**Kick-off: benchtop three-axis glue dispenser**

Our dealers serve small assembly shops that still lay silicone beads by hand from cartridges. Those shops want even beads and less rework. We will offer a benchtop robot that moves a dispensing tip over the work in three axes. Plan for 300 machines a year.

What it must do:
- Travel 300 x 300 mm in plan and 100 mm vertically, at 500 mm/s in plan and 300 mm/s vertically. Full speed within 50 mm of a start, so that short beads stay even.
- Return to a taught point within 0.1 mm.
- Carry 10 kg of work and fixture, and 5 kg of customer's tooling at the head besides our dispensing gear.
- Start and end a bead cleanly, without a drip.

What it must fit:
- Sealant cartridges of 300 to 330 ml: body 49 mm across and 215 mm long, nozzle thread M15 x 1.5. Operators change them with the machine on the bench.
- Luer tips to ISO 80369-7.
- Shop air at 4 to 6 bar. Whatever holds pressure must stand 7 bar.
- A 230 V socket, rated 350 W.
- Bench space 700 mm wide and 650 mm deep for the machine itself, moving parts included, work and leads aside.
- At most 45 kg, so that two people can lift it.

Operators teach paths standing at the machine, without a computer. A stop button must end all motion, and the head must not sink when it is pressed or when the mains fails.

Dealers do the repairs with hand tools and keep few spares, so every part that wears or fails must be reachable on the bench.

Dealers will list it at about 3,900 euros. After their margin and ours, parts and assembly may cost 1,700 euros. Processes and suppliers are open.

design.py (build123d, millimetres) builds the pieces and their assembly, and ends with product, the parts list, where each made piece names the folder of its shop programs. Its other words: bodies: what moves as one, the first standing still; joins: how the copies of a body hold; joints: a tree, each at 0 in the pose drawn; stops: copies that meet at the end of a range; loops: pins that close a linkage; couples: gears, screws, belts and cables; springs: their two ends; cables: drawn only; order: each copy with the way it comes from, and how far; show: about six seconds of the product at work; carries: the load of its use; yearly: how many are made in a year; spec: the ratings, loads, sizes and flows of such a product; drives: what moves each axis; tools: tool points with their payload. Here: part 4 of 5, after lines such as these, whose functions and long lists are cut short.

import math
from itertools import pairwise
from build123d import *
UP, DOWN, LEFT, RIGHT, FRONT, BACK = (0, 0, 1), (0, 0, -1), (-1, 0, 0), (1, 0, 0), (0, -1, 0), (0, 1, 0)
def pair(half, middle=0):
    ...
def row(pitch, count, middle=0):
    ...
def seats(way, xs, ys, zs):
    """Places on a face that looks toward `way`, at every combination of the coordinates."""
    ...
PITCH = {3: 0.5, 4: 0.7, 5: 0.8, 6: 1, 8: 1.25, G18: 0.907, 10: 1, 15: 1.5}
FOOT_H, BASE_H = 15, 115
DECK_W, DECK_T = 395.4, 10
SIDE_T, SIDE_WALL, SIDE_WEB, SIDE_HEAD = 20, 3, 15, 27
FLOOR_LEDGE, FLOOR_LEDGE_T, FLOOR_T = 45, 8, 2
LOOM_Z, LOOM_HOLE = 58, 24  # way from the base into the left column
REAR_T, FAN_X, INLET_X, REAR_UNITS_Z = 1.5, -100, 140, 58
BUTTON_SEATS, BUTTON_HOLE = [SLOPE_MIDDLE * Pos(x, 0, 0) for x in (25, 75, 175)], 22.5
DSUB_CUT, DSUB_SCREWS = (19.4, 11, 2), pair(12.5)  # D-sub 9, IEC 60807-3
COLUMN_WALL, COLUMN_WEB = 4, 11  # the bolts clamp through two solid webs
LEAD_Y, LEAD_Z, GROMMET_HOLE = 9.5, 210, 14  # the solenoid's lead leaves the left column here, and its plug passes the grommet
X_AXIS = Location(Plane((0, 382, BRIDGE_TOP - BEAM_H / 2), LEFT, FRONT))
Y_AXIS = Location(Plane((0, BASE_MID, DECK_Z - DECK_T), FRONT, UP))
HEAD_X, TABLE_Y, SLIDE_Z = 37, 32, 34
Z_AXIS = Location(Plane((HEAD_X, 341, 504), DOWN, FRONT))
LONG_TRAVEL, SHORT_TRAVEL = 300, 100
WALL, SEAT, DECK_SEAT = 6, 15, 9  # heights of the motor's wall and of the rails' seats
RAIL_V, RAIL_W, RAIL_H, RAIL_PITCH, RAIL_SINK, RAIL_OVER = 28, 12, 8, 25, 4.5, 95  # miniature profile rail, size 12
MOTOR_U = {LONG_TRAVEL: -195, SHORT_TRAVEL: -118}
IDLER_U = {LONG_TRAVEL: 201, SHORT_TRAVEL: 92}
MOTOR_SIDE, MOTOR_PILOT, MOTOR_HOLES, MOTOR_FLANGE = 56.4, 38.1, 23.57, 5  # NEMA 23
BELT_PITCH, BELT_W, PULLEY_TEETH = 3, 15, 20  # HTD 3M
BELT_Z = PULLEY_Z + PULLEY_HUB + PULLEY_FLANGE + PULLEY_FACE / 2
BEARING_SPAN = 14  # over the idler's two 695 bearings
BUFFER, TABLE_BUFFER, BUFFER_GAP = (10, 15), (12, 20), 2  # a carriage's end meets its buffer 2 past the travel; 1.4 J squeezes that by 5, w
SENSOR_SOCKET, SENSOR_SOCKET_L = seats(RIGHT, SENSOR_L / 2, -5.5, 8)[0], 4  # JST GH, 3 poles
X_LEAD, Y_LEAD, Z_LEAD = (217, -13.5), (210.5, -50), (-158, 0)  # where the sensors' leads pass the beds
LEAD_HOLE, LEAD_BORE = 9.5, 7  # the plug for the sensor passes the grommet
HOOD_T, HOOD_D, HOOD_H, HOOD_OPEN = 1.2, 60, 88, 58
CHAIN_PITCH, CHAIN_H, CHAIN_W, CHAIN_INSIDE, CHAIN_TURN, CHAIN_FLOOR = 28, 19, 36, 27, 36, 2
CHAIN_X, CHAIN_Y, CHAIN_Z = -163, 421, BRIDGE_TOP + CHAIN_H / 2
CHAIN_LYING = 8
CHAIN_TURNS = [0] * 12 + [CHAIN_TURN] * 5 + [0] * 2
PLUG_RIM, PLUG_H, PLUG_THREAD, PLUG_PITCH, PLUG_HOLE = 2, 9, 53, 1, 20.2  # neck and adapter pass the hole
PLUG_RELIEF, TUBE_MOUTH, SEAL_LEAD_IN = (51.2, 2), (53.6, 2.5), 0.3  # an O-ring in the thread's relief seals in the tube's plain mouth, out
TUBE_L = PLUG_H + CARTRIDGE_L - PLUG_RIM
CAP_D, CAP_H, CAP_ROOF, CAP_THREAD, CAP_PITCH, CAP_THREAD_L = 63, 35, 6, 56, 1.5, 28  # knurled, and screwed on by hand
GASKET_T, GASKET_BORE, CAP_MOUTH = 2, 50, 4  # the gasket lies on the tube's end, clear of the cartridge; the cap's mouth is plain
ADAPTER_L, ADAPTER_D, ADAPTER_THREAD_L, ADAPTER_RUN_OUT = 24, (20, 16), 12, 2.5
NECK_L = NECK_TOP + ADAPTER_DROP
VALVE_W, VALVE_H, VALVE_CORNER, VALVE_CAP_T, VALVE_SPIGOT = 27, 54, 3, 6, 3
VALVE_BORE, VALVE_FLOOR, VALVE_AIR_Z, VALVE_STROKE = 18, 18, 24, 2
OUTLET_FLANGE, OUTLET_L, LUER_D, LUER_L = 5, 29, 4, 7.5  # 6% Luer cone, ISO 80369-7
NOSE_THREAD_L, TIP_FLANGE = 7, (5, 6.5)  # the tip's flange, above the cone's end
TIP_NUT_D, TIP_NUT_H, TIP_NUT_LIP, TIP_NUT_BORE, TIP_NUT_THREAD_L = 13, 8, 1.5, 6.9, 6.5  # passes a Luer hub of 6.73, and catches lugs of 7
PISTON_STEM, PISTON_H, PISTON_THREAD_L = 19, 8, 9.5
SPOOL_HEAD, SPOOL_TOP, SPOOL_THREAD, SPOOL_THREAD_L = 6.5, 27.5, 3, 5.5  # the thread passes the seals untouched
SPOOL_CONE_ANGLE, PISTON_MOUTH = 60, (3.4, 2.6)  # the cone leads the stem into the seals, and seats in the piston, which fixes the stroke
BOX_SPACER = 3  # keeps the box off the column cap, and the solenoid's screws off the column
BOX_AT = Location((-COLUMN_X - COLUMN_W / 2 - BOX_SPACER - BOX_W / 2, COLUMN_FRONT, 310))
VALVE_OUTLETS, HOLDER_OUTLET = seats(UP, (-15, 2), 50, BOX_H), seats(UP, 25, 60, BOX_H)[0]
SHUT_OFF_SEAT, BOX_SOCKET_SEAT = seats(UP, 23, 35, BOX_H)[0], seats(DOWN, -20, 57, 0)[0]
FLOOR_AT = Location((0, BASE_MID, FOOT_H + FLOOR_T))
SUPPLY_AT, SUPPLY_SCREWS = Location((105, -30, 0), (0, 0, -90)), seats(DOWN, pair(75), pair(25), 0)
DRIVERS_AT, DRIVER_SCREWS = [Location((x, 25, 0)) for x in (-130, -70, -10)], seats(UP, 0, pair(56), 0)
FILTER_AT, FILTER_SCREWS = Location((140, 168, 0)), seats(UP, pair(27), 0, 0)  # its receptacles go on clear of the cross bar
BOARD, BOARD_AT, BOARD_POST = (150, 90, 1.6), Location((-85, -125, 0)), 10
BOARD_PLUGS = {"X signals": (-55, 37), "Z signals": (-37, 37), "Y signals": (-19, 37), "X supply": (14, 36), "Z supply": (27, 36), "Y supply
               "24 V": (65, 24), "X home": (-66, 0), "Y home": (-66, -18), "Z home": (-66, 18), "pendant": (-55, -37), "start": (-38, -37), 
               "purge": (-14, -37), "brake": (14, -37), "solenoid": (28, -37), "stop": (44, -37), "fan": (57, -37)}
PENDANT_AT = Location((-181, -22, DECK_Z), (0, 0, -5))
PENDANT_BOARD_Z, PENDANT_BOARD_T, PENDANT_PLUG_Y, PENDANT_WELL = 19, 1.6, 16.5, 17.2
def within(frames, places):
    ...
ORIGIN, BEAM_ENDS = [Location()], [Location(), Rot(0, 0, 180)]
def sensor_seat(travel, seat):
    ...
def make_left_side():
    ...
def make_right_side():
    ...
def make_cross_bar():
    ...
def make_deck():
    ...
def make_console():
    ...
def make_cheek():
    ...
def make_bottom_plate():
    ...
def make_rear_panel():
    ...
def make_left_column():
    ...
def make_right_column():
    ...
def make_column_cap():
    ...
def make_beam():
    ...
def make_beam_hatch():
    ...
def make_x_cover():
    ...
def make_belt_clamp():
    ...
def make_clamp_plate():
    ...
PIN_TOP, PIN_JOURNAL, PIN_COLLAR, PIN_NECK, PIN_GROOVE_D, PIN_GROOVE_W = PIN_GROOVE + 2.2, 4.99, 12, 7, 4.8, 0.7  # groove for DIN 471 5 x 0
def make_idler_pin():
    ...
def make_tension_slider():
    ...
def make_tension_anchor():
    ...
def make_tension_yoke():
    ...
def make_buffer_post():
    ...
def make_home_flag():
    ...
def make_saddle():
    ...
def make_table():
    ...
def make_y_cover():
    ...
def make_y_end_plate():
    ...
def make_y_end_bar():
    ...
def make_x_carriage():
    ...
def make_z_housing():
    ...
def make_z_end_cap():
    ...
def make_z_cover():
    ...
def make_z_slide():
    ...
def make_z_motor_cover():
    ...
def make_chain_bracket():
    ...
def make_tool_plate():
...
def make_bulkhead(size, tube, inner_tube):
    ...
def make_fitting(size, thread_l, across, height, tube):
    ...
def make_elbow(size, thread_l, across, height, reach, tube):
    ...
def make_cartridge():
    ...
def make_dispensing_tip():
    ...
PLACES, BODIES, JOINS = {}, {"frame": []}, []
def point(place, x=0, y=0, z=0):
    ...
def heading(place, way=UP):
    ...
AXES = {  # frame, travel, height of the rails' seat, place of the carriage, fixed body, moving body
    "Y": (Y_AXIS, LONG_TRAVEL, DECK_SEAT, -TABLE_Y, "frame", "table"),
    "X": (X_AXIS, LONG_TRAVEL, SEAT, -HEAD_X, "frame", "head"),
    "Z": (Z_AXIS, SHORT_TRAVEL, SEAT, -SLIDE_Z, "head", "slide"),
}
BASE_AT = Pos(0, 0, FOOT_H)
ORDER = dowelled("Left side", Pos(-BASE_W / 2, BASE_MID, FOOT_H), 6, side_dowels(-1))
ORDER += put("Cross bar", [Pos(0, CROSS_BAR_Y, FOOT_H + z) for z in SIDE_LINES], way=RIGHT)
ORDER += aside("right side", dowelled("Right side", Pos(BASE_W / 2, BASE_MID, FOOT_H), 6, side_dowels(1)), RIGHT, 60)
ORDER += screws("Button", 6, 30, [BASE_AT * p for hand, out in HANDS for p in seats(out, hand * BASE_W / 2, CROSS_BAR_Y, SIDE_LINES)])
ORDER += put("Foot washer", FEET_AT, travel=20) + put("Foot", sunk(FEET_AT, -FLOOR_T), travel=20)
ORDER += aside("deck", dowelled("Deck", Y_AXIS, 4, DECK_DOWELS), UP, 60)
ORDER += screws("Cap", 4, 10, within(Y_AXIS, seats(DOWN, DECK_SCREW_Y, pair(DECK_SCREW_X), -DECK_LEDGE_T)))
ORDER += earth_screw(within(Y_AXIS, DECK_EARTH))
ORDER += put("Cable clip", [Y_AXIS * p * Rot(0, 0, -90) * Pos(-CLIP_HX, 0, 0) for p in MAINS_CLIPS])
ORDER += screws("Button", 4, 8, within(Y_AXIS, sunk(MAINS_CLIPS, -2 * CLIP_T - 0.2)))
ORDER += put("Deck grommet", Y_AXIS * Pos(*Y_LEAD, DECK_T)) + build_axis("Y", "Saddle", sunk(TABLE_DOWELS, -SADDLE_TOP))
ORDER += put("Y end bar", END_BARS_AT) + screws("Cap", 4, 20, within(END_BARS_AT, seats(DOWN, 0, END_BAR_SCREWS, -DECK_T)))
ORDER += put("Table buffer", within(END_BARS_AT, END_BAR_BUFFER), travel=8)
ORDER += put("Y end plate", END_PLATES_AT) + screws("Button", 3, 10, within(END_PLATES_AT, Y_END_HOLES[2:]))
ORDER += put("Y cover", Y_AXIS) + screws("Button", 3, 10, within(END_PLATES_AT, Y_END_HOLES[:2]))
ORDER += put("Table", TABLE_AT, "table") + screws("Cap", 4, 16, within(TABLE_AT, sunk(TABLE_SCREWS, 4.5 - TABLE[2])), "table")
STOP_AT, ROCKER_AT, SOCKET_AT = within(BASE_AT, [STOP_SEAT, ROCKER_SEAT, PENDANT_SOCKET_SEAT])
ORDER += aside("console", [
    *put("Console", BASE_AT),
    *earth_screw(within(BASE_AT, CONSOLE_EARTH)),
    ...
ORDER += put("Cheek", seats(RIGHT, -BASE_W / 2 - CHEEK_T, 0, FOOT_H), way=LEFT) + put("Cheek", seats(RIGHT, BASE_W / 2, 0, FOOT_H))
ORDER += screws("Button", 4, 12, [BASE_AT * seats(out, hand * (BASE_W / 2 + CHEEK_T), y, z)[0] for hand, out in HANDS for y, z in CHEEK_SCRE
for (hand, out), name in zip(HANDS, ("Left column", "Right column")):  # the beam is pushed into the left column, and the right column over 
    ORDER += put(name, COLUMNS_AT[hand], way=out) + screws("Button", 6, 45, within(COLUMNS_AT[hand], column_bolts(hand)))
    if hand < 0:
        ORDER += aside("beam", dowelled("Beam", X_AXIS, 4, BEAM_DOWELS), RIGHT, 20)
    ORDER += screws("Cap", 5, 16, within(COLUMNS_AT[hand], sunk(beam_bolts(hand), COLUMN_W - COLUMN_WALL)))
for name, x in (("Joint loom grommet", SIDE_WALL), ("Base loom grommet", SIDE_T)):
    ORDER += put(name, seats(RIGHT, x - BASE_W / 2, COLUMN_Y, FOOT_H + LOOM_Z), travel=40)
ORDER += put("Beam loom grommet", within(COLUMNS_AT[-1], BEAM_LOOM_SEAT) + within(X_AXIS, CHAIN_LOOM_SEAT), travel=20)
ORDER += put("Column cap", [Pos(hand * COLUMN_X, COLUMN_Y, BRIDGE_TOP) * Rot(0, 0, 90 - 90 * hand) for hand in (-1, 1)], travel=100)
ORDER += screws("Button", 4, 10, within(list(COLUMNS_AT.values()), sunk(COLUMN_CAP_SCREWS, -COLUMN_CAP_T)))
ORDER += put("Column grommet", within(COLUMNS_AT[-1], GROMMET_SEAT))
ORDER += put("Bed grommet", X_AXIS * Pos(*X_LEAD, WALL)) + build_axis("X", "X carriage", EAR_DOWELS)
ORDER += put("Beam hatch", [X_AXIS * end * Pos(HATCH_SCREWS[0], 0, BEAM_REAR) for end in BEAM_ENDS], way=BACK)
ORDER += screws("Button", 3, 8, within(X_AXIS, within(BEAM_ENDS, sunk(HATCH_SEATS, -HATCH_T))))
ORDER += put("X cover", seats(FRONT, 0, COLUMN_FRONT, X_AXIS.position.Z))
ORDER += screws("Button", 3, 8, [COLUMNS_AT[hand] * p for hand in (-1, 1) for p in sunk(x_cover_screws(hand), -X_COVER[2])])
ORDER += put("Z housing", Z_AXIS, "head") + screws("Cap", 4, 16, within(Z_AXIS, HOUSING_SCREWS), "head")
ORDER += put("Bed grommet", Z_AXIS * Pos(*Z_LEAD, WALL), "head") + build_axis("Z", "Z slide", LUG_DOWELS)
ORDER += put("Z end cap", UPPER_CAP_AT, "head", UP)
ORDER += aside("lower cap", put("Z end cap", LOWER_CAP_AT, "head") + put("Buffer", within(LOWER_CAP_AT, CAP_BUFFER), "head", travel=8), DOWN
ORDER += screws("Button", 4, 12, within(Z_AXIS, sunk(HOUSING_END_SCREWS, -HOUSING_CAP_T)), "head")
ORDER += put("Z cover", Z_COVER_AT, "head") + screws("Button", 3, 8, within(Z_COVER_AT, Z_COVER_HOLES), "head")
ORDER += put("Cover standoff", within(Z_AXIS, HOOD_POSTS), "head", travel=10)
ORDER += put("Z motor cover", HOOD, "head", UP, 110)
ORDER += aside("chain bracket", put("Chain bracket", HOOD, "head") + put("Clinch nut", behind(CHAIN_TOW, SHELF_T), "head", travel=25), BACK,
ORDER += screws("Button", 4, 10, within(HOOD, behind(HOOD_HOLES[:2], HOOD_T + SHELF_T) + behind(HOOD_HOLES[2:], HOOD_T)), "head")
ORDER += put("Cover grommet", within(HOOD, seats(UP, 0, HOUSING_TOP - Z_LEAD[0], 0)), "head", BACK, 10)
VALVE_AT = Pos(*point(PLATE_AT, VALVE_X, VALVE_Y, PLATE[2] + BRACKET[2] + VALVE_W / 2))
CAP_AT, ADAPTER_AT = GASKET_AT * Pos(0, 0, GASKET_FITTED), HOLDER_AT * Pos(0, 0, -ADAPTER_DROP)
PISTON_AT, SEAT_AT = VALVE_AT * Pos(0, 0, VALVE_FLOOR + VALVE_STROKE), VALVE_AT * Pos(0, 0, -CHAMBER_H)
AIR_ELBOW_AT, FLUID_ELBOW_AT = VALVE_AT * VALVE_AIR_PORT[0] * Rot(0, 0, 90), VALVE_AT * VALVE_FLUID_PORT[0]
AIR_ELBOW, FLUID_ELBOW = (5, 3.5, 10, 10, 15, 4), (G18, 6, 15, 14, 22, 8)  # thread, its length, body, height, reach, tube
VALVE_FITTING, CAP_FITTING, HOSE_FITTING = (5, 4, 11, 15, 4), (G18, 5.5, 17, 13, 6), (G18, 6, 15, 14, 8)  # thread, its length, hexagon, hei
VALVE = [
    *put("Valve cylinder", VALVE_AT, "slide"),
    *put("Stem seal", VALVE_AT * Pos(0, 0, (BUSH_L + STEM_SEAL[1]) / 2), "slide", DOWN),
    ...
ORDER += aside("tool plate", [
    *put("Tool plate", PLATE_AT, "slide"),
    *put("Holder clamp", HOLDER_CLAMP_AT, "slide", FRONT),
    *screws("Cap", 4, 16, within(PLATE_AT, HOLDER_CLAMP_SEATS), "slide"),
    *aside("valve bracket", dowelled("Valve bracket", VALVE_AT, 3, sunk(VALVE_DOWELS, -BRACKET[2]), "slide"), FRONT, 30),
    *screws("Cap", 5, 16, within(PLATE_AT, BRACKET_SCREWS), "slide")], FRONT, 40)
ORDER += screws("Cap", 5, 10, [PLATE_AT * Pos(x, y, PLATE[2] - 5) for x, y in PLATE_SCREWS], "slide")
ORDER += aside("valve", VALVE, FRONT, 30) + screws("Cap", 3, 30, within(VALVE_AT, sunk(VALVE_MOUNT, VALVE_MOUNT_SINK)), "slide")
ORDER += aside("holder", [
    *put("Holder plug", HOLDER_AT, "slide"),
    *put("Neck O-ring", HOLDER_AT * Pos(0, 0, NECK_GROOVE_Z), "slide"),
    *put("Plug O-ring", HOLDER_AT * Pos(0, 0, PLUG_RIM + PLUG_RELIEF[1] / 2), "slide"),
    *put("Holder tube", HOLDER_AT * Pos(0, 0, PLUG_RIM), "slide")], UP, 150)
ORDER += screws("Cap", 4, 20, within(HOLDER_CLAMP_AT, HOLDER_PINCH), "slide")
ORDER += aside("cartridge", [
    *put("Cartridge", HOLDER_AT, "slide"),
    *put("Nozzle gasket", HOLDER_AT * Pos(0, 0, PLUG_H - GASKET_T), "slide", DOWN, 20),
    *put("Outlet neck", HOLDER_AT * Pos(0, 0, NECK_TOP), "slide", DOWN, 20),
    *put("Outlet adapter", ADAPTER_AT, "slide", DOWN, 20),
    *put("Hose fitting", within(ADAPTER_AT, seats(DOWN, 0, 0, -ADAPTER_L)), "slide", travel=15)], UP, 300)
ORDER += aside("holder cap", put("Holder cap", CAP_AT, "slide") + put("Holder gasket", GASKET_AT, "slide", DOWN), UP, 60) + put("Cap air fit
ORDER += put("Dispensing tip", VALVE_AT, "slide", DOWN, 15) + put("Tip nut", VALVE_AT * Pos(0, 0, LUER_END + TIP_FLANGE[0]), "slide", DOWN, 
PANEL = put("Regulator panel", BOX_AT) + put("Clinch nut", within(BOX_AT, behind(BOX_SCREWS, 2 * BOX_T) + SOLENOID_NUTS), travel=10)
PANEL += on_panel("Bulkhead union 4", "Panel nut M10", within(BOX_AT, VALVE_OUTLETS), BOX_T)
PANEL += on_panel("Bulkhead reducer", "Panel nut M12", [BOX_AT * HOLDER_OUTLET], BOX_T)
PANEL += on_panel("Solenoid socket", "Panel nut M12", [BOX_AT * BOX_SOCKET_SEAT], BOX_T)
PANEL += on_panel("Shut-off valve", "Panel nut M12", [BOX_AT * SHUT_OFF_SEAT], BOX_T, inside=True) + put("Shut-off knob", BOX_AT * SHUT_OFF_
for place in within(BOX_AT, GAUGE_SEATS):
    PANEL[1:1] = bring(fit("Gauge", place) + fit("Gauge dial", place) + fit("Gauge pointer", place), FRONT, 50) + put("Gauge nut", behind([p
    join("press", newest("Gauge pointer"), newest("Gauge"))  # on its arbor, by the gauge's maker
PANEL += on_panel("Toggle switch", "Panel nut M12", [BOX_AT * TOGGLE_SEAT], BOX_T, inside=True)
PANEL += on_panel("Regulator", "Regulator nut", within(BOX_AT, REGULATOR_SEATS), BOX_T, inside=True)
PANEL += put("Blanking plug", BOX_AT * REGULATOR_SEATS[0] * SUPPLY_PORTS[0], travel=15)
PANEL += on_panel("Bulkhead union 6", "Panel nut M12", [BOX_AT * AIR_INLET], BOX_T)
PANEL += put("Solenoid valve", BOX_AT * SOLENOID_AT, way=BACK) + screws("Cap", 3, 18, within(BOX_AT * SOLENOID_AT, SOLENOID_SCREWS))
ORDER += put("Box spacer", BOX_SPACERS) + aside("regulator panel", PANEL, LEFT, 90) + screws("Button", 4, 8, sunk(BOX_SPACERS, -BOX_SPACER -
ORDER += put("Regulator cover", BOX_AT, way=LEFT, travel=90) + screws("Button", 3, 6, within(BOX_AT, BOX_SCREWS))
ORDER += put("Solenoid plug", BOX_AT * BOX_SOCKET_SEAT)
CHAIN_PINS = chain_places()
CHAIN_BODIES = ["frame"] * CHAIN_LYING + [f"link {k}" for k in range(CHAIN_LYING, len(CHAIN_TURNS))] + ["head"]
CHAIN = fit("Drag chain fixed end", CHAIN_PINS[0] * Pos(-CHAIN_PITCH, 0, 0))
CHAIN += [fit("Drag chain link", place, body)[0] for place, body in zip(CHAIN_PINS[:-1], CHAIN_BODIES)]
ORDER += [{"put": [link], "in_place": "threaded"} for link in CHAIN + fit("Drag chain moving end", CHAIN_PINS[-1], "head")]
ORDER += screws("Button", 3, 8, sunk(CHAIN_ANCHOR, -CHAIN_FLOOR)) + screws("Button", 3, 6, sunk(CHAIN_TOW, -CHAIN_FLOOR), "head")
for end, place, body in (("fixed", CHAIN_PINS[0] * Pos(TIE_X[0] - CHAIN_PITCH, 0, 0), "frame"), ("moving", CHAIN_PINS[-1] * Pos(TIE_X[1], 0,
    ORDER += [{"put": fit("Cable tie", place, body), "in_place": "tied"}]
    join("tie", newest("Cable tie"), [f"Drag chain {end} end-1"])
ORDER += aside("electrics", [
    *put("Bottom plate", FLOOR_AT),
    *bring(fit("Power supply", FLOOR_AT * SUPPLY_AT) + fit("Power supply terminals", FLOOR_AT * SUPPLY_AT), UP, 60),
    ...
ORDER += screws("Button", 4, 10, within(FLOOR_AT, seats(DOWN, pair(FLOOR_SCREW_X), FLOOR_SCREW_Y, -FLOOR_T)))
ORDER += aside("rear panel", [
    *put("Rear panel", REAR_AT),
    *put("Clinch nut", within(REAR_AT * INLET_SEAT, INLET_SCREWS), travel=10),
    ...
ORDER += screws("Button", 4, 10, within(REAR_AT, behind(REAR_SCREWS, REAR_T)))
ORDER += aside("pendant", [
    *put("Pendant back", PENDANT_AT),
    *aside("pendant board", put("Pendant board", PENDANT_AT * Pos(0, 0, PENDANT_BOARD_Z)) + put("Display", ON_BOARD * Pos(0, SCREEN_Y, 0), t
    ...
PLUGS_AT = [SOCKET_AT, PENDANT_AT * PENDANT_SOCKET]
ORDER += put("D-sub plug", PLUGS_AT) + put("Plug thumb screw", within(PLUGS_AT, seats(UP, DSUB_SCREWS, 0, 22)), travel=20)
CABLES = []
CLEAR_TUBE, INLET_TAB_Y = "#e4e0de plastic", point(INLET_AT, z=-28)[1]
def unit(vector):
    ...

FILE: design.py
def laid(body, d, *corners):
    """Stations along straight runs, with bends of a little over three diameters between them."""
    c = [Vector(*p) for p in corners]
    stations = [[body, list(c[0]), unit(c[1] - c[0])]]
    for k in range(1, len(c) - 1):
        come, go = c[k] - c[k - 1], c[k + 1] - c[k]
        room = min(come.length * (0.95 if k == 1 else 0.49), go.length * (0.95 if k == len(c) - 2 else 0.49))
        lead = min(max(3.3 * d * math.tan(math.radians(come.get_angle(go)) / 2), 3), room)
        stations += [[body, list(c[k] - come.normalized() * lead), unit(come)], [body, list(c[k] + go.normalized() * lead), unit(go)]]
    return stations + [[body, list(c[-1]), unit(c[-1] - c[-2])]]


def hung(body, *stations):
    return [[body, list(at), unit(way)] for at, way in stations]


def cable(d, finish, through):
    CABLES.append({"d": d, "finish": finish, "through": through})


def wire(d, colour, *corners):
    cable(d, f"{colour} plastic", laid("frame", d, *corners))


def through_chain(lane, level=0):
    return [[body, point(place, CHAIN_PITCH / 2, lane - CHAIN_Y, level), heading(place, RIGHT)] for body, place in zip(CHAIN_BODIES, CHAIN_PINS)]


def from_board(plug, height, pin=0):
    x, y, z = point(FLOOR_AT * BOARD_AT, *BOARD_PLUGS[plug], BOARD_POST + BOARD[2])
    return (x + pin, y, z), (x + pin, y, height)


def to_supply(terminal, height):
    x, y, z = point(FLOOR_AT * SUPPLY_AT, 99.5, SUPPLY_TERMINALS[-1 - terminal], 18.5)
    return (x, y, height), (x, y, z)


def to_sensor(axis, lead, start):
    """Through the grommet in the bed, and round into the sensor's socket."""
    frame, travel, seat, *_ = AXES[axis]
    socket = point(sensor_seat(travel, seat) * SENSOR_SOCKET, z=-SENSOR_SOCKET_L)
    return [point(frame, *p) for p in ((*lead, start), (*lead, socket[2]), (lead[0], *socket[1:]), socket)]


def to_filter(side, height, turn):
    """From a tab of the inlet, under its body and on to the end of the filter's tab."""
    tab, (x, y, z) = INLET_X + 7 * side, point(FLOOR_AT * FILTER_AT, 10 * side, 30, FILTER_TAB_Z)
    return (tab, INLET_TAB_Y, height), (tab, turn, height), (x, turn, 52), (x, 448, 52), (x, 448, z), (x, y, z)


# Mains
for k, colour in enumerate(("brown", "blue")):
    s = 1 - 2 * k
    clips = [point(place, 1.2 * s, y, CLIP_D / 2 + CLIP_T) for place, y in zip(PLACES["Cable clip"], pair(35))]
    x, y, z = point(FLOOR_AT * FILTER_AT, 10 * s, -30, FILTER_TAB_Z)
    wire(2.6, colour, *to_filter(s, 76, 408))
    wire(2.6, colour, (x, y, z), (x, 349, z), (x, 349, 62), *clips, (150, 10, 40 - 5.5 * s), point(ROCKER_AT, 10, -5.5 * s, -25))
    wire(2.6, colour, point(ROCKER_AT, 0, -5.5 * s, -25), (140, 10, 40 - 5.5 * s), (138 + 5 * s, 60, 56), *to_supply(k, 56))
DECK_LUG, CONSOLE_LUG, EARTH_LUG, TO_DECK, TO_CONSOLE, TO_REAR, REAR_LUG = (point(place, *LUG_END) for place in PLACES["Earth terminal"])
wire(2.6, "green", (INLET_X, INLET_TAB_Y, 82), (INLET_X, 416, 82), (118, 416, 82), (118, *EARTH_LUG[1:]), EARTH_LUG)
wire(2.6, "green", *to_filter(0, 82, 404))
wire(2.6, "green", EARTH_LUG, (112, *EARTH_LUG[1:]), (112, EARTH_LUG[1], 58), *to_supply(2, 58))
wire(2.6, "green", TO_DECK, (DECK_LUG[0], *TO_DECK[1:]), (DECK_LUG[0], TO_DECK[1], DECK_LUG[2]), DECK_LUG)
wire(2.6, "green", TO_CONSOLE, (60, 370, TO_CONSOLE[2]), (38, 355, CONSOLE_LUG[2]), (38, *CONSOLE_LUG[1:]), CONSOLE_LUG)
wire(2.6, "green", TO_REAR, (60, 432, TO_REAR[2]), (66, *REAR_LUG[1:]), REAR_LUG)

# 24 V and signals in the base
wire(2.8, "black", *from_board("24 V", 56), *to_supply(5, 56))
wire(2.8, "red", *from_board("24 V", 50), *to_supply(7, 50))
MOTOR_PLUGS = {}
for k, (axis, place) in enumerate(zip("XZY", within(FLOOR_AT, DRIVERS_AT))):
    wire(4, "grey", *from_board(f"{axis} signals", 86), point(place, 6, -70, 69), point(place, 6, -43, 69))
    wire(4, "red", *from_board(f"{axis} supply", 104 + 4.5 * k), point(place, 6, 15, 87 + 4.5 * k), point(place, 6, 15, 72))
    MOTOR_PLUGS[axis] = point(place, 6, 43, 69.2)
for k, (plug, place, depth) in enumerate(zip(("start", "home", "purge", "stop"), within(BASE_AT, BUTTON_SEATS) + [STOP_AT], (37, 37, 37, 34))):
    x, y, z = point(place, 4.4, 0, -depth - 14 - 5 * k)
    wire(4 if plug == "stop" else 3, "black", *from_board(plug, z), (x, 45, z), (x, y, z), point(place, 4.4, 0, -depth))
wire(4, "grey", *from_board("pendant", 52), (-145, 20, 52), (-145, -10, 38), point(SOCKET_AT, z=-7))
for colour, pin, z in (("red", -1.25, 62), ("black", 1.25, 60)):
    wire(1.6, colour, *from_board("fan", z, pin), (25, 170, z), (25, 365, z), (-50, 380, z), (-50, 447, z), (FAN_X + 30, 447, z))
wire(6, "black", MOTOR_PLUGS["Y"], (-4, 322, 86.2), (0, 368, 52), point(Y_AXIS, MOTOR_U[LONG_TRAVEL] + MOTOR_SIDE / 2 + 3, 0, -68))
wire(2.5, "grey", *from_board("Y home", 100), *to_sensor("Y", Y_LEAD, -20))


def up_the_column(y, x, z):
    return (-190, y, z), (x, y, z), (x, y, 430)


# Up the left column, along the beam and through the drag chain
wire(6, "black", MOTOR_PLUGS["X"], (-124, 320, 86.2), (-124, 386, 70), *up_the_column(386, -246, 70), (-246, 396, 480), (-246, 396, 525), (-222, 397, 525),
     (-205, 397, 532), (-150, 420, 535), (120, 430, 521), point(X_AXIS, MOTOR_U[LONG_TRAVEL] + MOTOR_SIDE / 2 + 3, 0, -48))
wire(2.5, "grey", *from_board("X home", 77), (-172, 160, 77), (-172, 387, 77), *up_the_column(387, -237, 77), (-237, 392, 480), (-237, 392, 517), (-218, 392, 517),
     *to_sensor("X", X_LEAD, -10))
cable(6, "black plastic", laid("frame", 6, MOTOR_PLUGS["Z"], (-64, 320, 86.2), (-64, 392.5, 70), *up_the_column(392.5, -246, 70), (-247, 402.5, 480), (-247, 402.5, 523),
                               (-210, 405.5, 523), (-210, 411, CHAIN_Z), (-170, 411, CHAIN_Z)) + through_chain(411)
      + laid("head", 6, (50, 411, 663.7), (-18, 411, 663.7), (-18, 409, 622), point(Z_AXIS, MOTOR_U[SHORT_TRAVEL], -MOTOR_SIDE / 2 - 3, -68)))
cable(3, "red plastic", laid("frame", 3, *from_board("brake", 66), (-40, 170, 66), (-40, 398, 77), *up_the_column(398, -237, 77), (-237, 404, 480), (-237, 404, 515),
                             (-222, 404, 515), (-213, 415, 528), (-213, 416, CHAIN_Z + 2), (-170, 416, CHAIN_Z + 2)) + through_chain(416, 2)
      + laid("head", 3, (50, 416, 661.7), (-14, 416, 661.7), (-14, 425, 622), (HEAD_X - BRAKE_D / 2 - 3, 425, 622)))
cable(2.5, "grey plastic", laid("frame", 2.5, *from_board("Z home", 77), (-164, 160, 77), (-164, 392.5, 77), *up_the_column(392.5, -237, 77), (-237, 399, 480), (-237, 399, 513),
                                (-220, 399, 513), (-204, 416, 513), (-204, 416, CHAIN_Z - 1), (-170, 416, CHAIN_Z - 1)) + through_chain(416, -1)
      + laid("head", 2.5, (56, 416, 664.7), (HEAD_X, 416, 663), *to_sensor("Z", Z_LEAD, -58)))
cable(4, "black plastic", laid("frame", 4, *from_board("solenoid", 56), (-34, 170, 56), (-34, 370, 56), (-50, 399, 68), (-120, 399, 69), (-190, 399, 70), (-240, 399, 70),
                               (-237, 403, 150), (-236, 402, FOOT_H + LEAD_Z), (-258, 402, FOOT_H + LEAD_Z))
      + hung("frame", ((-292, 402, 241), (-1, 0, 1)), (point(BOX_AT * BOX_SOCKET_SEAT, z=29), UP)))


def in_box(d, finish, *corners):
    cable(d, finish, laid("frame", d, *[point(BOX_AT, *p) for p in corners]))


# In the regulator box: the solenoid's two wires, one of them through the toggle
in_box(1.6, "black plastic", (-21, 57, 11), (-21, 57, 32), (22.8, 50, 39))
in_box(1.6, "red plastic", (-19, 57, 11), (-19, 57, 55), (-25, 35, 75), (-25, 30, 120), (-22, 32, 170), (-9.5, 40, 176), (-9.5, 40, 188), (-9.5, 29, 188))
in_box(1.6, "red plastic", (0, 29, 188), (0, 36, 188), (28, 34, 188), (28, 20, 170), (29, 20, 56), (29, 46, 56))
# the air: inlet through the upper regulator to the lower, each to its gauge; the lower one to the solenoid and on to the valve; the upper one to the shut-off and on to the holder
for corners in (((0, 63, 2), (0, 63, 40), (-1, 67, 110), (-10, 67, 155), (-10, 37, 155)), ((-10, 37, 135), (-10, 66, 135), (-10, 66, 45), (-10, 37, 45))):
    in_box(6, CLEAR_TUBE, *corners)
for corners in (((10, 37, 45), (10, 58, 45), (0, 52, 91), (0, 27, 91)), ((10, 37, 135), (10, 59, 135), (3, 57, 175), (-6, 44, 205), (0, 44, 231), (0, 27, 231)),
                ((10, 37, 25), (10, 63.5, 25), (16.8, 63.5, 60), (16.8, 63.5, 87)), ((16.8, 50.5, 109), (16.8, 50.5, 165), (2, 50, 235), (2, 50, 260)),
                ((16.8, 63.5, 109), (16.8, 63.5, 165), (-15, 58, 215), (-15, 50, 238), (-15, 50, 260)), ((10, 37, 155), (10, 51, 155), (9, 44, 185), (18, 35, 210), (18, 35, 235)),
                ((28, 35, 235), (28, 35, 212), (25, 60, 212), (25, 60, 260))):
    in_box(4, CLEAR_TUBE, *corners)


def to_head(outlet, lane, crest):
    """From an outlet on the regulator box in an arch to the drag chain, and through it."""
    return hung("frame", (point(BOX_AT * outlet, z=2), UP), (point(BOX_AT * outlet, z=14), UP), (crest, (1, 0.2, 0)), ((-182, lane, CHAIN_Z + 1), (1, 0, -0.15))) + through_chain(lane)


# The valve's two tubes bow forward, with slack for the whole of Z
AIR_ELBOW_MOUTH = point(AIR_ELBOW_AT, AIR_ELBOW[4] - 8, 0, AIR_ELBOW[3])
cable(4, CLEAR_TUBE, to_head(VALVE_OUTLETS[0], 420.5, (-252, 406, 624))
      + hung("head", ((10, 420.5, 663.7), LEFT), ((-46, 395, 638), (0.05, -1, -0.3)), ((-26, 235, 599), (0.4, -1, -0.7)))
      + hung("slide", ((11, 180, 496), DOWN), ((*AIR_ELBOW_MOUTH[:2], 395), DOWN), (AIR_ELBOW_MOUTH, DOWN)))
cable(4, CLEAR_TUBE, to_head(VALVE_OUTLETS[1], 425, (-252, 411, 612))
      + hung("head", ((10, 425, 663.7), LEFT), ((-50, 398, 636), (0.05, -1, -0.3)), ((-33, 240, 599), (0.4, -1, -0.7)))
      + hung("slide", ((4, 200, 496), (0.1, 0.1, -1)), (point(VALVE_AT, z=VALVE_H + 26), DOWN), (point(VALVE_AT, z=VALVE_H + VALVE_CAP_T + 3), DOWN)))
cable(6, CLEAR_TUBE, to_head(HOLDER_OUTLET, 430.7, (-246, 420, 606))
      + hung("head", ((10, 430.7, 663.7), LEFT), ((-54, 402, 630), (-0.6, -1, -0.7)), ((-80, 325, 594), (-0.3, -1, 0)), ((-84, 282, 638), (0.1, -0.3, 1)))
      + hung("slide", ((-3, 256, 706), (1, -0.25, 0)), (point(CAP_AT, z=CAP_ROOF + 14), DOWN), (point(CAP_AT, z=CAP_ROOF + 3), DOWN)))

# The sealant's hose
cable(8, "white plastic", hung("slide", (point(ADAPTER_AT, z=-ADAPTER_L - 3), DOWN), (point(ADAPTER_AT, z=-ADAPTER_L - HOSE_FITTING[3]), DOWN),
                               (point(FLUID_ELBOW_AT, FLUID_ELBOW[4], 0, FLUID_ELBOW[3]), LEFT), (point(FLUID_ELBOW_AT, 6, 0, FLUID_ELBOW[3]), LEFT)))

# The pendant's lead lies in a loop on the bench
cable(7, "#f08a24 plastic", hung("frame", (point(PLUGS_AT[1], z=52), heading(PLUGS_AT[1])), ((-186, -102, 130), (0, -0.8, -1)), ((-192, -150, 74), (-0.1, -1, -1)),
                                 ((-200, -245, 3.5), FRONT), ((-168, -280, 3.5), RIGHT), ((-137, -185, 3.5), BACK), (point(PLUGS_AT[0], z=52), BACK)))
for colour, x in zip(("red", "black", "white", "yellow"), row(2.5, 4)):
    wire(1.2, colour, *[point(PENDANT_AT, *p) for p in ((x, 7, 14), (x, PENDANT_PLUG_Y, 13), (x, PENDANT_PLUG_Y, PENDANT_BOARD_Z))])


# ---- Materials and bought units

PLATE_ALLOY, PROFILE_ALLOY, SHEET_ALLOY = "aluminium 6061-T6", "aluminium 6063-T6", "aluminium 5052-H32"
STEEL, STAINLESS = "steel DC01", "stainless steel 303"
SILVER, BLACK, BLUE, PAINT = "anodised aluminium", "#141418 anodised aluminium", "#1462c4 anodised aluminium", "#e2e2e8 paint"
LONG_GUIDE, SHORT_GUIDE = (f"profile rail and carriage miniature 12, standard, {t + RAIL_OVER} long, 2.84 kN" for t in (LONG_TRAVEL, SHORT_TRAVEL))
MOTORS = {"X": "stepper motor 57HS56, NEMA 23, 1.2 N m, 2.8 A, with socket", "Y": "stepper motor 57HS76, NEMA 23, 1.9 N m, 2.8 A, with socket",
          "Z": "stepper motor 57HS76, NEMA 23, 1.9 N m, 2.8 A, with socket and spring-applied brake 2 N m, 24 V"}
DRAG_CHAIN = "drag chain 15 x 27, pitch 28, R43, crossbars that open, with end brackets"
SUPPLY = "switching power supply LRS-350-24, 230 V to 24 V 350 W, 14.6 A, nine screw terminals"
FAN = "axial fan 60 x 60 x 25, 24 V 2 W, 38 m3/h"
ROCKER = "rocker switch KCD4, red lamp, 2-pole, 16 A, 230 V, for a 3 mm panel"
STOP = "emergency stop button 16 mm, 30 mm head, twist release, 2 NC, 3 A"
GAUGE = "panel pressure gauge 40, 0 to 10 bar, back entry, 4 mm tube"


def made(name, material, finish, threads=None):
    return {name: {"folder": name.lower().replace(" ", "_"), "material": material, "finish": finish, **({"threads": threads} if threads else {})}}


def bought(what, material, finish, grams, threads=None, **more):
    return {"bought": what, "material": material, "finish": finish, "grams": grams, **({"threads": threads} if threads else {}), **more}


def male(d, start, end, pitch=None):
    return [{"male": True, "d": d, "pitch": pitch or PITCH[d], "from": [0, 0, start], "to": [0, 0, end]}]


def female(places, d, depth, pitch=None):
    return [{"male": False, "d": d, "pitch": pitch or PITCH[d], "from": point(p), "to": point(p, z=-depth)} for p in places]


def nut_thread(d, height, pitch=1):
    return female(seats(DOWN, 0, 0, 0), d, height, pitch)


# ---- Motion

JOINTS, COUPLES = [], []
for n, (axis, (frame, travel, _, u, fixed, moving)) in enumerate(AXES.items(), 1):
    ends = pair(travel / 2, u)
    JOINTS += [{"name": axis, "type": "slide", "on": fixed, "moves": moving, "at": point(frame, u, 0, BELT_Z), "axis": heading(frame, LEFT), "range": list(ends)},
               {"name": f"{axis} motor", "type": "hinge", "on": fixed, "moves": f"{axis} rotor", "at": point(frame, MOTOR_U[travel]), "axis": heading(frame)},
               {"name": f"{axis} idler", "type": "hinge", "on": fixed, "moves": f"{axis} idler", "at": point(frame, IDLER_U[travel], 0, BELT_Z), "axis": heading(frame)}]
    COUPLES += [{"follows": f"{axis} motor", "drive": axis, "ratio": 360 / (PULLEY_TEETH * BELT_PITCH), "between": [f"Drive pulley-{n}", f"Belt clamp-{n}"], "belt": f"{axis} belt-1"},
                {"follows": f"{axis} idler", "drive": f"{axis} motor", "between": [f"Idler pulley-{n}", f"Drive pulley-{n}"], "belt": f"{axis} belt-1"}]
JOINTS += [{"name": "valve", "type": "slide", "on": "slide", "moves": "spool", "at": point(PISTON_AT), "axis": list(DOWN), "range": [0, VALVE_STROKE]}]
JOINTS += [{"name": f"chain {k}", "type": "hinge", "on": CHAIN_BODIES[k - 1], "moves": CHAIN_BODIES[k], "at": point(CHAIN_PINS[k]), "axis": list(FRONT),
            "range": [-CHAIN_TURNS[k] - (k > CHAIN_LYING), CHAIN_TURN + 4 - CHAIN_TURNS[k]], "limp": True} for k in range(CHAIN_LYING, len(CHAIN_TURNS))]


def traverse(*links):
    def chain(n):
        turns = (CHAIN_TURNS + [0] * 4)
        return {f"chain {k}": turns[k - n] - turns[k] for k in range(CHAIN_LYING, len(CHAIN_TURNS) - 1) if k not in (13, 14)}
    return [{"move": {"X": 2 * CHAIN_PITCH * n, **chain(n)}, "seconds": 0.35, "steady": True} for n in links]


SHOW = [{"move": {"Y": 35}, "seconds": 0.4}, *traverse(1), {"move": {"Z": -SHORT_TRAVEL / 2 - SLIDE_Z}, "seconds": 0.6}, {"move": {"valve": VALVE_STROKE}, "seconds": 0.15},
        *traverse(0, -1), {"move": {"Y": -45}, "seconds": 0.6}, *traverse(0, 1), {"move": {"Y": 35}, "seconds": 0.6},
        {"move": {"valve": 0}, "seconds": 0.15}, {"move": {"Z": 14}, "seconds": 0.6}, *traverse(0, -1, -2), {"move": {"Y": -175}, "seconds": 0.9}]


def copies(name, piece):
    return [place * piece for place in PLACES[name]]


if __name__ == "__main__":
    assembly = Compound(children=[
        *copies("Left side", make_left_side()),  # Left side
        *copies("Cross bar", make_cross_bar()),  # Cross bar
        *copies("Right side", make_right_side()),  # Right side
        *copies("Dowel 6x16", make_dowel(6)),  # Dowel 6x16
        *copies("Dowel 4x10", make_dowel(4)),  # Dowel 4x10
        *copies("Dowel 3x16", make_dowel(3)),  # Dowel 3x16
        *copies("Button screw M6x30", make_button_screw(6, 30)),  # Button screw M6x30
        *copies("Deck", make_deck()),  # Deck
        *copies("Cap screw M4x12", make_cap_screw(4, 12)),  # Cap screw M4x12
        *copies("Y rail", make_rail(LONG_TRAVEL)),  # Y rail
        *copies("Y guide block", make_guide_block()),  # Y guide block
        *copies("Cap screw M3x10", make_cap_screw(3, 10)),  # Cap screw M3x10
        *copies("Buffer", make_buffer(*BUFFER)),  # Buffer
        *copies("Table buffer", make_buffer(*TABLE_BUFFER)),  # Table buffer
        *copies("Buffer post", make_buffer_post()),  # Buffer post
        *copies("Home sensor", make_home_sensor()),  # Home sensor
        *copies("Cap screw M3x8", make_cap_screw(3, 8)),  # Cap screw M3x8
        *copies("Y motor", make_motor(76)),  # Y motor
        *copies("Y motor shaft", make_motor_shaft()),  # Y motor shaft
        *copies("Drive pulley", make_drive_pulley()),  # Drive pulley
        *copies("Set screw", make_set_screw()),  # Set screw
        *copies("Idler pin", make_idler_pin()),  # Idler pin
        *copies("Tension slider", make_tension_slider()),  # Tension slider
        *copies("Nut M5", make_nut(5, 8, 4.7)),  # Nut M5
        *copies("Idler pulley", make_idler_pulley()),  # Idler pulley
        *copies("Idler bearing outer ring", make_ring(7.7, 13, 4)),  # Idler bearing outer ring
        *copies("Idler bearing inner ring", make_ring(5, 7.6, 4)),  # Idler bearing inner ring
        *copies("Idler spacer", make_ring(5.2, PIN_NECK, BEARING_SPAN - 8)),  # Idler spacer
        *copies("Circlip", make_circlip()),  # Circlip
        *copies("Tension anchor", make_tension_anchor()),  # Tension anchor
        *copies("Tension yoke", make_tension_yoke()),  # Tension yoke
        *copies("Cap screw M4x14", make_cap_screw(4, 14)),  # Cap screw M4x14
        *copies("Cap screw M4x16", make_cap_screw(4, 16)),  # Cap screw M4x16
        *copies("Cap screw M4x25", make_cap_screw(4, 25)),  # Cap screw M4x25
        *copies("Y belt", make_belt(LONG_TRAVEL, AXES["Y"][3])),  # Y belt
        *copies("Belt clamp", make_belt_clamp()),  # Belt clamp
        *copies("Clamp plate", make_clamp_plate()),  # Clamp plate
        *copies("Button screw M3x16", make_button_screw(3, 16)),  # Button screw M3x16
        *copies("Button screw M3x8", make_button_screw(3, 8)),  # Button screw M3x8
        *copies("Saddle", make_saddle()),  # Saddle
        *copies("Cap screw M4x10", make_cap_screw(4, 10)),  # Cap screw M4x10
        *copies("Home flag", make_home_flag()),  # Home flag
        *copies("Button screw M3x6", make_button_screw(3, 6)),  # Button screw M3x6
        *copies("Cap screw M3x6", make_cap_screw(3, 6)),  # Cap screw M3x6
        *copies("Y end bar", make_y_end_bar()),  # Y end bar
        *copies("Cap screw M4x20", make_cap_screw(4, 20)),  # Cap screw M4x20
        *copies("Y end plate", make_y_end_plate()),  # Y end plate
        *copies("Button screw M3x10", make_button_screw(3, 10)),  # Button screw M3x10
        *copies("Y cover", make_y_cover()),  # Y cover
        *copies("Table", make_table()),  # Table
        *copies("Console", make_console()),  # Console
        *copies("D-sub socket", make_dsub_socket()),  # D-sub socket
        *copies("Push button", make_push_button()),  # Push button
        *copies("Push button nut", make_nut(22, 25, 3)),  # Push button nut
        *copies("Emergency stop", make_stop_body()),  # Emergency stop
        *copies("Emergency stop head", make_stop_head()),  # Emergency stop head
        *copies("Emergency stop nut", make_nut(16, 19, 3)),  # Emergency stop nut
        *copies("Power switch", make_rocker_housing()),  # Power switch
        *copies("Power switch rocker", make_rocker()),  # Power switch rocker
        *copies("Cheek", make_cheek()),  # Cheek
        *copies("Button screw M4x12", make_button_screw(4, 12)),  # Button screw M4x12
        *copies("Left column", make_left_column()),  # Left column
        *copies("Button screw M6x45", make_button_screw(6, 45)),  # Button screw M6x45
        *copies("Right column", make_right_column()),  # Right column
        *copies("Beam", make_beam()),  # Beam
        *copies("Cap screw M5x16", make_cap_screw(5, 16)),  # Cap screw M5x16
        *copies("Column cap", make_column_cap()),  # Column cap
        *copies("Button screw M4x10", make_button_screw(4, 10)),  # Button screw M4x10
        *copies("Column grommet", make_grommet(10, GROMMET_HOLE, COLUMN_WALL)),  # Column grommet
        *copies("Base loom grommet", make_grommet(20, LOOM_HOLE, SIDE_WALL)),  # Base loom grommet
        *copies("Joint loom grommet", make_grommet(20, LOOM_HOLE, SIDE_WALL + COLUMN_WALL)),  # Joint loom grommet
        *copies("Beam loom grommet", make_grommet(20, LOOM_HOLE, COLUMN_WALL)),  # Beam loom grommet

        *copies("Deck grommet", make_grommet(LEAD_BORE, LEAD_HOLE, DECK_T)),  # Deck grommet
        *copies("Bed grommet", make_grommet(LEAD_BORE, LEAD_HOLE, WALL)),  # Bed grommet
        *copies("X rail", make_rail(LONG_TRAVEL)),  # X rail
        *copies("X guide block", make_guide_block()),  # X guide block
        *copies("X motor", make_motor(56)),  # X motor
        *copies("X motor shaft", make_motor_shaft()),  # X motor shaft
        *copies("X belt", make_belt(LONG_TRAVEL, AXES["X"][3])),  # X belt
        *copies("X carriage", make_x_carriage()),  # X carriage
        *copies("Beam hatch", make_beam_hatch()),  # Beam hatch
        *copies("X cover", make_x_cover()),  # X cover
        *copies("Z housing", make_z_housing()),  # Z housing
        *copies("Z rail", make_rail(SHORT_TRAVEL)),  # Z rail
        *copies("Z guide block", make_guide_block()),  # Z guide block
        *copies("Z motor", make_motor(76, brake=True)),  # Z motor
        *copies("Z motor shaft", make_motor_shaft()),  # Z motor shaft
        *copies("Z belt", make_belt(SHORT_TRAVEL, AXES["Z"][3])),  # Z belt
        *copies("Z slide", make_z_slide()),  # Z slide
        *copies("Z end cap", make_z_end_cap()),  # Z end cap
        *copies("Z cover", make_z_cover()),  # Z cover
        *copies("Cover standoff", make_cover_standoff()),  # Cover standoff
        *copies("Z motor cover", make_z_motor_cover()),  # Z motor cover
        *copies("Chain bracket", make_chain_bracket()),  # Chain bracket
        *copies("Cover grommet", make_grommet(LEAD_BORE, LEAD_HOLE, HOOD_T)),  # Cover grommet
        *copies("Valve cylinder", make_valve_cylinder()),  # Valve cylinder
        *copies("Stem seal", make_stem_seal()),  # Stem seal
        *copies("Valve bush", make_valve_bush()),  # Valve bush
        *copies("Valve chamber", make_valve_chamber()),  # Valve chamber
        *copies("Valve seat", make_valve_seat()),  # Valve seat
        *copies("Seat O-ring", make_o_ring(8, 1)),  # Seat O-ring
        *copies("Valve spool", make_valve_spool()),  # Valve spool
        *copies("Valve spring", make_valve_spring()),  # Valve spring
        *copies("Valve piston", make_valve_piston()),  # Valve piston
        *copies("Piston O-ring", make_o_ring(14, 2)),  # Piston O-ring
        *copies("Valve outlet", make_valve_outlet()),  # Valve outlet
        *copies("Cap screw M3x40", make_cap_screw(3, 40)),  # Cap screw M3x40
        *copies("Cap O-ring", make_o_ring(18, 1.5)),  # Cap O-ring
        *copies("Valve cap", make_valve_cap()),  # Valve cap
        *copies("Valve air fitting", make_fitting(*VALVE_FITTING)),  # Valve air fitting
        *copies("Valve air elbow", make_elbow(*AIR_ELBOW)),  # Valve air elbow
        *copies("Sealant elbow", make_elbow(*FLUID_ELBOW)),  # Sealant elbow
        *copies("Valve bracket", make_valve_bracket()),  # Valve bracket
        *copies("Cap screw M3x30", make_cap_screw(3, 30)),  # Cap screw M3x30
        *copies("Tool plate", make_tool_plate()),  # Tool plate
        *copies("Holder clamp", make_holder_clamp()),  # Holder clamp
        *copies("Cap screw M5x10", make_cap_screw(5, 10)),  # Cap screw M5x10
        *copies("Holder tube", make_holder_tube()),  # Holder tube
        *copies("Holder plug", make_holder_plug()),  # Holder plug
        *copies("Plug O-ring", make_o_ring(51, 1.5)),  # Plug O-ring
        *copies("Neck O-ring", make_o_ring(20, 2)),  # Neck O-ring
        *copies("Cartridge", make_cartridge()),  # Cartridge
        *copies("Nozzle gasket", make_nozzle_gasket()),  # Nozzle gasket
        *copies("Outlet neck", make_outlet_neck()),  # Outlet neck
        *copies("Outlet adapter", make_outlet_adapter()),  # Outlet adapter
        *copies("Hose fitting", make_fitting(*HOSE_FITTING)),  # Hose fitting
        *copies("Holder gasket", make_holder_gasket()),  # Holder gasket
        *copies("Holder cap", make_holder_cap()),  # Holder cap
        *copies("Cap air fitting", make_fitting(*CAP_FITTING)),  # Cap air fitting
        *copies("Dispensing tip", make_dispensing_tip()),  # Dispensing tip
        *copies("Tip nut", make_tip_nut()),  # Tip nut
        *copies("Box spacer", make_ring(4.3, 10, BOX_SPACER)),  # Box spacer
        *copies("Regulator cover", make_regulator_cover()),  # Regulator cover
        *copies("Button screw M4x8", make_button_screw(4, 8)),  # Button screw M4x8
        *copies("Solenoid valve", make_solenoid_valve()),  # Solenoid valve
        *copies("Cap screw M3x18", make_cap_screw(3, 18)),  # Cap screw M3x18
        *copies("Bulkhead union 6", make_bulkhead(12, 6, 6)),  # Bulkhead union 6
        *copies("Panel nut M12", make_nut(12, 14, 2.5)),  # Panel nut M12
        *copies("Regulator panel", make_regulator_panel()),  # Regulator panel
        *copies("Clinch nut", make_clinch_nut()),  # Clinch nut
        *copies("Bulkhead union 4", make_bulkhead(10, 4, 4)),  # Bulkhead union 4
        *copies("Bulkhead reducer", make_bulkhead(12, 6, 4)),  # Bulkhead reducer
        *copies("Panel nut M10", make_nut(10, 12, 2.5)),  # Panel nut M10
        *copies("Solenoid socket", make_round_socket()),  # Solenoid socket
        *copies("Shut-off valve", make_shut_off_valve()),  # Shut-off valve
        *copies("Shut-off knob", make_shut_off_knob()),  # Shut-off knob
        *copies("Gauge", make_gauge_case()),  # Gauge
        *copies("Gauge dial", make_gauge_dial()),  # Gauge dial
        *copies("Gauge pointer", make_gauge_pointer()),  # Gauge pointer
        *copies("Gauge nut", make_ring_nut(40, 47, 5)),  # Gauge nut
        *copies("Toggle switch", make_toggle_switch()),  # Toggle switch
        *copies("Regulator", make_regulator()),  # Regulator
        *copies("Regulator nut", make_ring_nut(30, 38, 7)),  # Regulator nut
        *copies("Blanking plug", make_blanking_plug()),  # Blanking plug
        *copies("Solenoid plug", make_round_plug()),  # Solenoid plug
        *copies("Drag chain fixed end", make_chain_fixed_end()),  # Drag chain fixed end
        *copies("Drag chain link", make_chain_link()),  # Drag chain link
        *copies("Drag chain moving end", make_chain_moving_end()),  # Drag chain moving end
        *copies("Cable tie", make_cable_tie()),  # Cable tie
        *copies("Bottom plate", make_bottom_plate()),  # Bottom plate
        *copies("Power supply", make_power_supply()),  # Power supply
        *copies("Power supply terminals", make_supply_terminals()),  # Power supply terminals
        *copies("Button screw M4x6", make_button_screw(4, 6)),  # Button screw M4x6
        *copies("Stepper driver", make_stepper_driver()),  # Stepper driver
        *copies("Mains filter", make_mains_filter()),  # Mains filter
        *copies("Earth terminal", make_earth_lug()),  # Earth terminal
        *copies("Board standoff", make_board_standoff()),  # Board standoff
        *copies("Motion board", make_motion_board()),  # Motion board
        *copies("Foot", make_foot()),  # Foot
        *copies("Foot washer", make_ring(8.4, 24, FLOOR_T)),  # Foot washer
        *copies("Rear panel", make_rear_panel()),  # Rear panel
        *copies("Fan", make_fan_frame()),  # Fan
        *copies("Fan rotor", make_fan_rotor()),  # Fan rotor
        *copies("Button screw M4x35", make_button_screw(4, 35)),  # Button screw M4x35
        *copies("Button screw M4x16", make_button_screw(4, 16)),  # Button screw M4x16
        *copies("Flange nut", make_flange_nut()),  # Flange nut
        *copies("Toothed washer", make_ring(4.3, 8, TOOTH_WASHER_T)),  # Toothed washer
        *copies("Cable clip", make_clip_band()),  # Cable clip
        *copies("Mains inlet", make_mains_inlet()),  # Mains inlet
        *copies("Inlet screw", make_countersunk_screw()),  # Inlet screw
        *copies("Display", make_display()),  # Display
        *copies("Pendant back", make_pendant_back()),  # Pendant back
        *copies("Pendant board", make_pendant_board()),  # Pendant board
        *copies("Pendant front", make_pendant_front()),  # Pendant front
        *copies("Pendant lens", make_pendant_lens()),  # Pendant lens
        *copies("Pendant keypad", make_pendant_keypad()),  # Pendant keypad
        *copies("Pendant screw", make_tapping_screw()),  # Pendant screw
        *copies("D-sub plug", make_dsub_plug()),  # D-sub plug
        *copies("Plug thumb screw", make_thumb_screw()),  # Plug thumb screw
    ])

product = {
    "name": "Benchtop three-axis glue dispensing robot",
    "yearly": 300,
    "pieces": {
        **made("Left side", PROFILE_ALLOY, SILVER),
        **made("Right side", PROFILE_ALLOY, SILVER),
        **made("Cross bar", PLATE_ALLOY, "aluminium"),
        **made("Deck", PLATE_ALLOY, SILVER),
        **made("Console", PROFILE_ALLOY, SILVER),
        **made("Cheek", SHEET_ALLOY, SILVER),
        **made("Bottom plate", "galvanised steel DX51D", "zinc steel"),
        **made("Rear panel", STEEL, PAINT),
        **made("Left column", PROFILE_ALLOY, SILVER),
        **made("Right column", PROFILE_ALLOY, SILVER),
        **made("Column cap", SHEET_ALLOY, SILVER),
        **made("Beam", PROFILE_ALLOY, SILVER),
        **made("Beam hatch", SHEET_ALLOY, SILVER),
        **made("X cover", SHEET_ALLOY, SILVER),
        **made("Belt clamp", PLATE_ALLOY, "aluminium"),
        **made("Clamp plate", "stainless steel 304", "stainless steel"),
        **made("Idler pin", "alloy steel 42CrMo4", "blackened steel"),
        **made("Tension slider", PLATE_ALLOY, "aluminium"),
        **made("Tension anchor", PLATE_ALLOY, "aluminium"),
        **made("Home flag", "stainless steel 304", "stainless steel"),
        **made("Saddle", PLATE_ALLOY, SILVER),
        **made("Table", PLATE_ALLOY, SILVER),
        **made("Y cover", PROFILE_ALLOY, SILVER),
        **made("Y end plate", SHEET_ALLOY, SILVER),
        **made("Y end bar", PLATE_ALLOY, SILVER),
        **made("X carriage", PLATE_ALLOY, SILVER),
        **made("Z housing", PROFILE_ALLOY, SILVER),
        **made("Z end cap", PLATE_ALLOY, SILVER),
        **made("Z cover", SHEET_ALLOY, SILVER),
        **made("Z slide", PLATE_ALLOY, SILVER),
        **made("Z motor cover", STEEL, PAINT),
        **made("Chain bracket", STEEL, PAINT),
        **made("Tool plate", PLATE_ALLOY, SILVER),
        **made("Holder clamp", PLATE_ALLOY, SILVER),
        **made("Holder tube", PLATE_ALLOY, BLACK, female(seats(DOWN, 0, 0, TUBE_MOUTH[1]), PLUG_THREAD, PLUG_SOCKET - 2 - TUBE_MOUTH[1], PLUG_PITCH)
               + male(CAP_THREAD, TUBE_L, TUBE_L - CAP_THREAD_L, CAP_PITCH)),
        **made("Holder plug", PLATE_ALLOY, BLACK, male(PLUG_THREAD, PLUG_H, PLUG_RIM + PLUG_RELIEF[1], PLUG_PITCH)),
        **made("Holder cap", PLATE_ALLOY, BLACK, female(ORIGIN, CAP_THREAD, CAP_H - CAP_ROOF - CAP_MOUTH, CAP_PITCH)),
        **made("Holder gasket", "rubber NBR", "black rubber"),
        **made("Outlet neck", "acetal (POM)", "white plastic", male(15, -NECK_L, 1 - NECK_L - ADAPTER_THREAD_L)),
        **made("Outlet adapter", STAINLESS, "stainless steel", female(ORIGIN, 15, ADAPTER_THREAD_L)),
        **made("Valve bracket", PLATE_ALLOY, SILVER),
        **made("Valve cylinder", PLATE_ALLOY, BLUE),
        **made("Valve cap", PLATE_ALLOY, BLUE),
        **made("Valve piston", "brass C360", "brass", female(seats(DOWN, 0, 0, PISTON_MOUTH[1]), SPOOL_THREAD, PISTON_THREAD_L - PISTON_MOUTH[1])),
        **made("Valve spool", STAINLESS, "stainless steel", male(SPOOL_THREAD, SPOOL_TOP, SPOOL_TOP - SPOOL_THREAD_L)),
        **made("Valve bush", "PTFE", "white plastic"),
        **made("Valve seat", "acetal (POM)", "white plastic"),
        **made("Valve chamber", STAINLESS, "stainless steel"),
        **made("Valve outlet", STAINLESS, "stainless steel", male(10, -OUTLET_L, NOSE_THREAD_L - OUTLET_L)),
        **made("Tip nut", STAINLESS, "stainless steel", female([Pos(0, 0, TIP_NUT_H)], 10, TIP_NUT_THREAD_L)),
        **made("Valve spring", "stainless steel 304", "stainless steel"),
        **made("Regulator panel", STEEL, PAINT),
        **made("Regulator cover", STEEL, PAINT),
        **made("Motion board", "FR4", "green plastic"),
        **made("Pendant board", "FR4", "green plastic"),
        **made("Pendant back", "ABS", "#e8681c plastic"),
        **made("Pendant front", "ABS", "#3a3a3e plastic"),
        **made("Pendant lens", "PET", "clear"),
        **made("Pendant keypad", "silicone", "#b8cbe4 plastic"),
        **made("Tension yoke", PLATE_ALLOY, "aluminium"),
        **made("Buffer post", PLATE_ALLOY, "aluminium"),
        **made("Nozzle gasket", "rubber NBR", "black rubber"),
        "X rail": bought(LONG_GUIDE, "bearing steel", "ground steel", 256),
        "X guide block": bought(LONG_GUIDE, "bearing steel", "ground steel", 34, female(BLOCK_THREADS, 3, 3.5)),
        "X motor": bought(MOTORS["X"], "laminated steel", "black paint", 690),
        "X motor shaft": bought(MOTORS["X"], "stainless steel 303", "ground steel", 15),
        "X belt": bought("timing belt HTD 3M, 3 mm pitch, 15 wide, steel cords, endless, 852 long", "rubber", "black rubber", 34, flexible=True),
        "Y rail": bought(LONG_GUIDE, "bearing steel", "ground steel", 256),
        "Y guide block": bought(LONG_GUIDE, "bearing steel", "ground steel", 34, female(BLOCK_THREADS, 3, 3.5)),
        "Y motor": bought(MOTORS["Y"], "laminated steel", "black paint", 1050),
        "Y motor shaft": bought(MOTORS["Y"], "stainless steel 303", "ground steel", 15),
        "Y belt": bought("timing belt HTD 3M, 3 mm pitch, 15 wide, steel cords, endless, 852 long", "rubber", "black rubber", 34, flexible=True),
        "Z rail": bought(SHORT_GUIDE, "bearing steel", "ground steel", 126),
        "Z guide block": bought(SHORT_GUIDE, "bearing steel", "ground steel", 34, female(BLOCK_THREADS, 3, 3.5)),
        "Z motor": bought(MOTORS["Z"], "laminated steel", "black paint", 1400),
        "Z motor shaft": bought(MOTORS["Z"], "stainless steel 303", "ground steel", 15),
        "Z belt": bought("timing belt HTD 3M, 3 mm pitch, 15 wide, steel cords, endless, 480 long", "rubber", "black rubber", 19, flexible=True),
        "Buffer": bought("polyurethane bumper 10 x 15, 90 Shore A, with stud M4 x 6", "TPU", "black rubber", 2.6, male(4, 0, -6)),
        "Table buffer": bought("polyurethane bumper 12 x 20, 90 Shore A, with stud M4 x 6", "TPU", "black rubber", 4, male(4, 0, -6)),
        "Foot": bought("rubber foot with stud 40 x 15, M8 x 12, 75 kg", "rubber", "black rubber", 42, male(8, 0, -12)),
        "Foot washer": bought("large washer ISO 7093, 8.4 x 24 x 2", "steel", "zinc steel", 6.2),
        "Home sensor": bought("slotted optical home switch, 5 mm slot, 5 to 24 V, NPN, with socket", "PBT", "black plastic", 4),
        "Drive pulley": bought("timing pulley HTD 3M, 20 teeth, 15 mm belt, bore 8", "aluminium 6061", "aluminium", 14, female(SET_SCREWS, 4, 5)),
        "Idler pulley": bought("toothed idler pulley HTD 3M, 20 teeth, 15 mm belt, seats for two 695", "aluminium 6061", "aluminium", 7),
        "Cover standoff": bought("hexagon standoff M4 x 60, male-female, 7 across flats, brass", "brass", "brass", 21, male(4, 0, -6) + female([Pos(0, 0, HOOD_D)], 4, 10)),
        "Board standoff": bought("brass board pillar M3 x 10, tapped through", "brass", "brass", 1.7, female([Pos(0, 0, BOARD_POST)], 3, BOARD_POST)),
        "Idler spacer": bought("aluminium spacer 5.2 x 7 x 6", "aluminium", "aluminium", 0.3),
        "Box spacer": bought("aluminium spacer 4.3 x 10 x 3", "aluminium", "aluminium", 0.3),
        "Column grommet": bought("rubber grommet, bore 10, hole 14, panel 4", "rubber", "black rubber", 0.8),
        "Base loom grommet": bought("rubber grommet, bore 20, hole 24, panel 3", "rubber", "black rubber", 1.3),
        "Joint loom grommet": bought("rubber grommet, bore 20, hole 24, panel 7", "rubber", "black rubber", 2),
        "Beam loom grommet": bought("rubber grommet, bore 20, hole 24, panel 4", "rubber", "black rubber", 1.5),
        "Deck grommet": bought("rubber grommet, bore 7, hole 9.5, panel 10", "rubber", "black rubber", 0.5),
        "Bed grommet": bought("rubber grommet, bore 7, hole 9.5, panel 6", "rubber", "black rubber", 0.4),
        "Cover grommet": bought("rubber grommet, bore 7, hole 9.5, panel 1.2", "rubber", "black rubber", 0.4),
        "Drag chain link": bought(DRAG_CHAIN, "PA6", "black plastic", 5),
        "Drag chain fixed end": bought(DRAG_CHAIN, "PA6", "black plastic", 5),
        "Drag chain moving end": bought(DRAG_CHAIN, "PA6", "black plastic", 5),
        "Cable tie": bought("cable tie 3.6 x 140, nylon, 180 N", "PA6", "black plastic", 0.7, flexible=True),
        "Cable clip": bought("nylon P-clip 5 mm, 10 wide, M4, black", "PA6", "black plastic", 0.6, flexible=True),
        "Power supply": bought(SUPPLY, "aluminium", "aluminium", 735, female(SUPPLY_SCREWS, 4, 5)),
        "Power supply terminals": bought(SUPPLY, "PA6", "black plastic", 25),
        "Stepper driver": bought("microstepping stepper driver, 24 V, 4.2 A, step and direction", "aluminium", "black paint", 280),
        "Mains filter": bought("mains filter 250 V 6 A, chassis mount", "steel", "nickel", 110),
        "Mains inlet": bought("IEC appliance inlet C14, 10 A, with fuse T4A in a drawer, screwed flange, 6.3 mm tabs", "PA6", "black plastic", 18),
        "Earth terminal": bought("ring terminal M4, 1.5 mm2", "copper", "tinned", 1),
        "Fan": bought(FAN, "PBT", "black plastic", 38),
        "Fan rotor": bought(FAN, "PBT", "dark grey plastic", 26),
        "Power switch": bought(ROCKER, "PA6", "black plastic", 11),
        "Power switch rocker": bought(ROCKER, "PC", "#a81418 plastic", 4),
        "Push button": bought("panel push button 22 mm, momentary, flush, 5 A", "stainless steel 304", "chrome", 32, male(22, 0, -16, 1)),
        "Push button nut": bought("panel nut M22 x 1", "brass", "nickel", 4, nut_thread(22, 3)),
        "Emergency stop": bought(STOP, "PA6", "#e0a020 plastic", 10, male(16, 0, -10, 1)),
        "Emergency stop head": bought(STOP, "PA6", "#d8121a plastic", 6),
        "Emergency stop nut": bought("panel nut M16 x 1", "brass", "nickel", 3, nut_thread(16, 3)),
        "Panel nut M12": bought("panel nut M12 x 1", "brass", "nickel", 1.2, nut_thread(12, 2.5)),
        "Panel nut M10": bought("panel nut M10 x 1", "brass", "nickel", 1, nut_thread(10, 2.5)),
        "Toggle switch": bought("toggle switch M12, on-off, SPST, 10 A 250 V", "brass", "nickel", 26, male(12, 10, -1, 1)),
        "D-sub socket": bought("D-sub 9 panel socket with threaded posts", "steel", "nickel", 8, female(seats(UP, DSUB_SCREWS, 0, DSUB_POST), 3, DSUB_POST)),
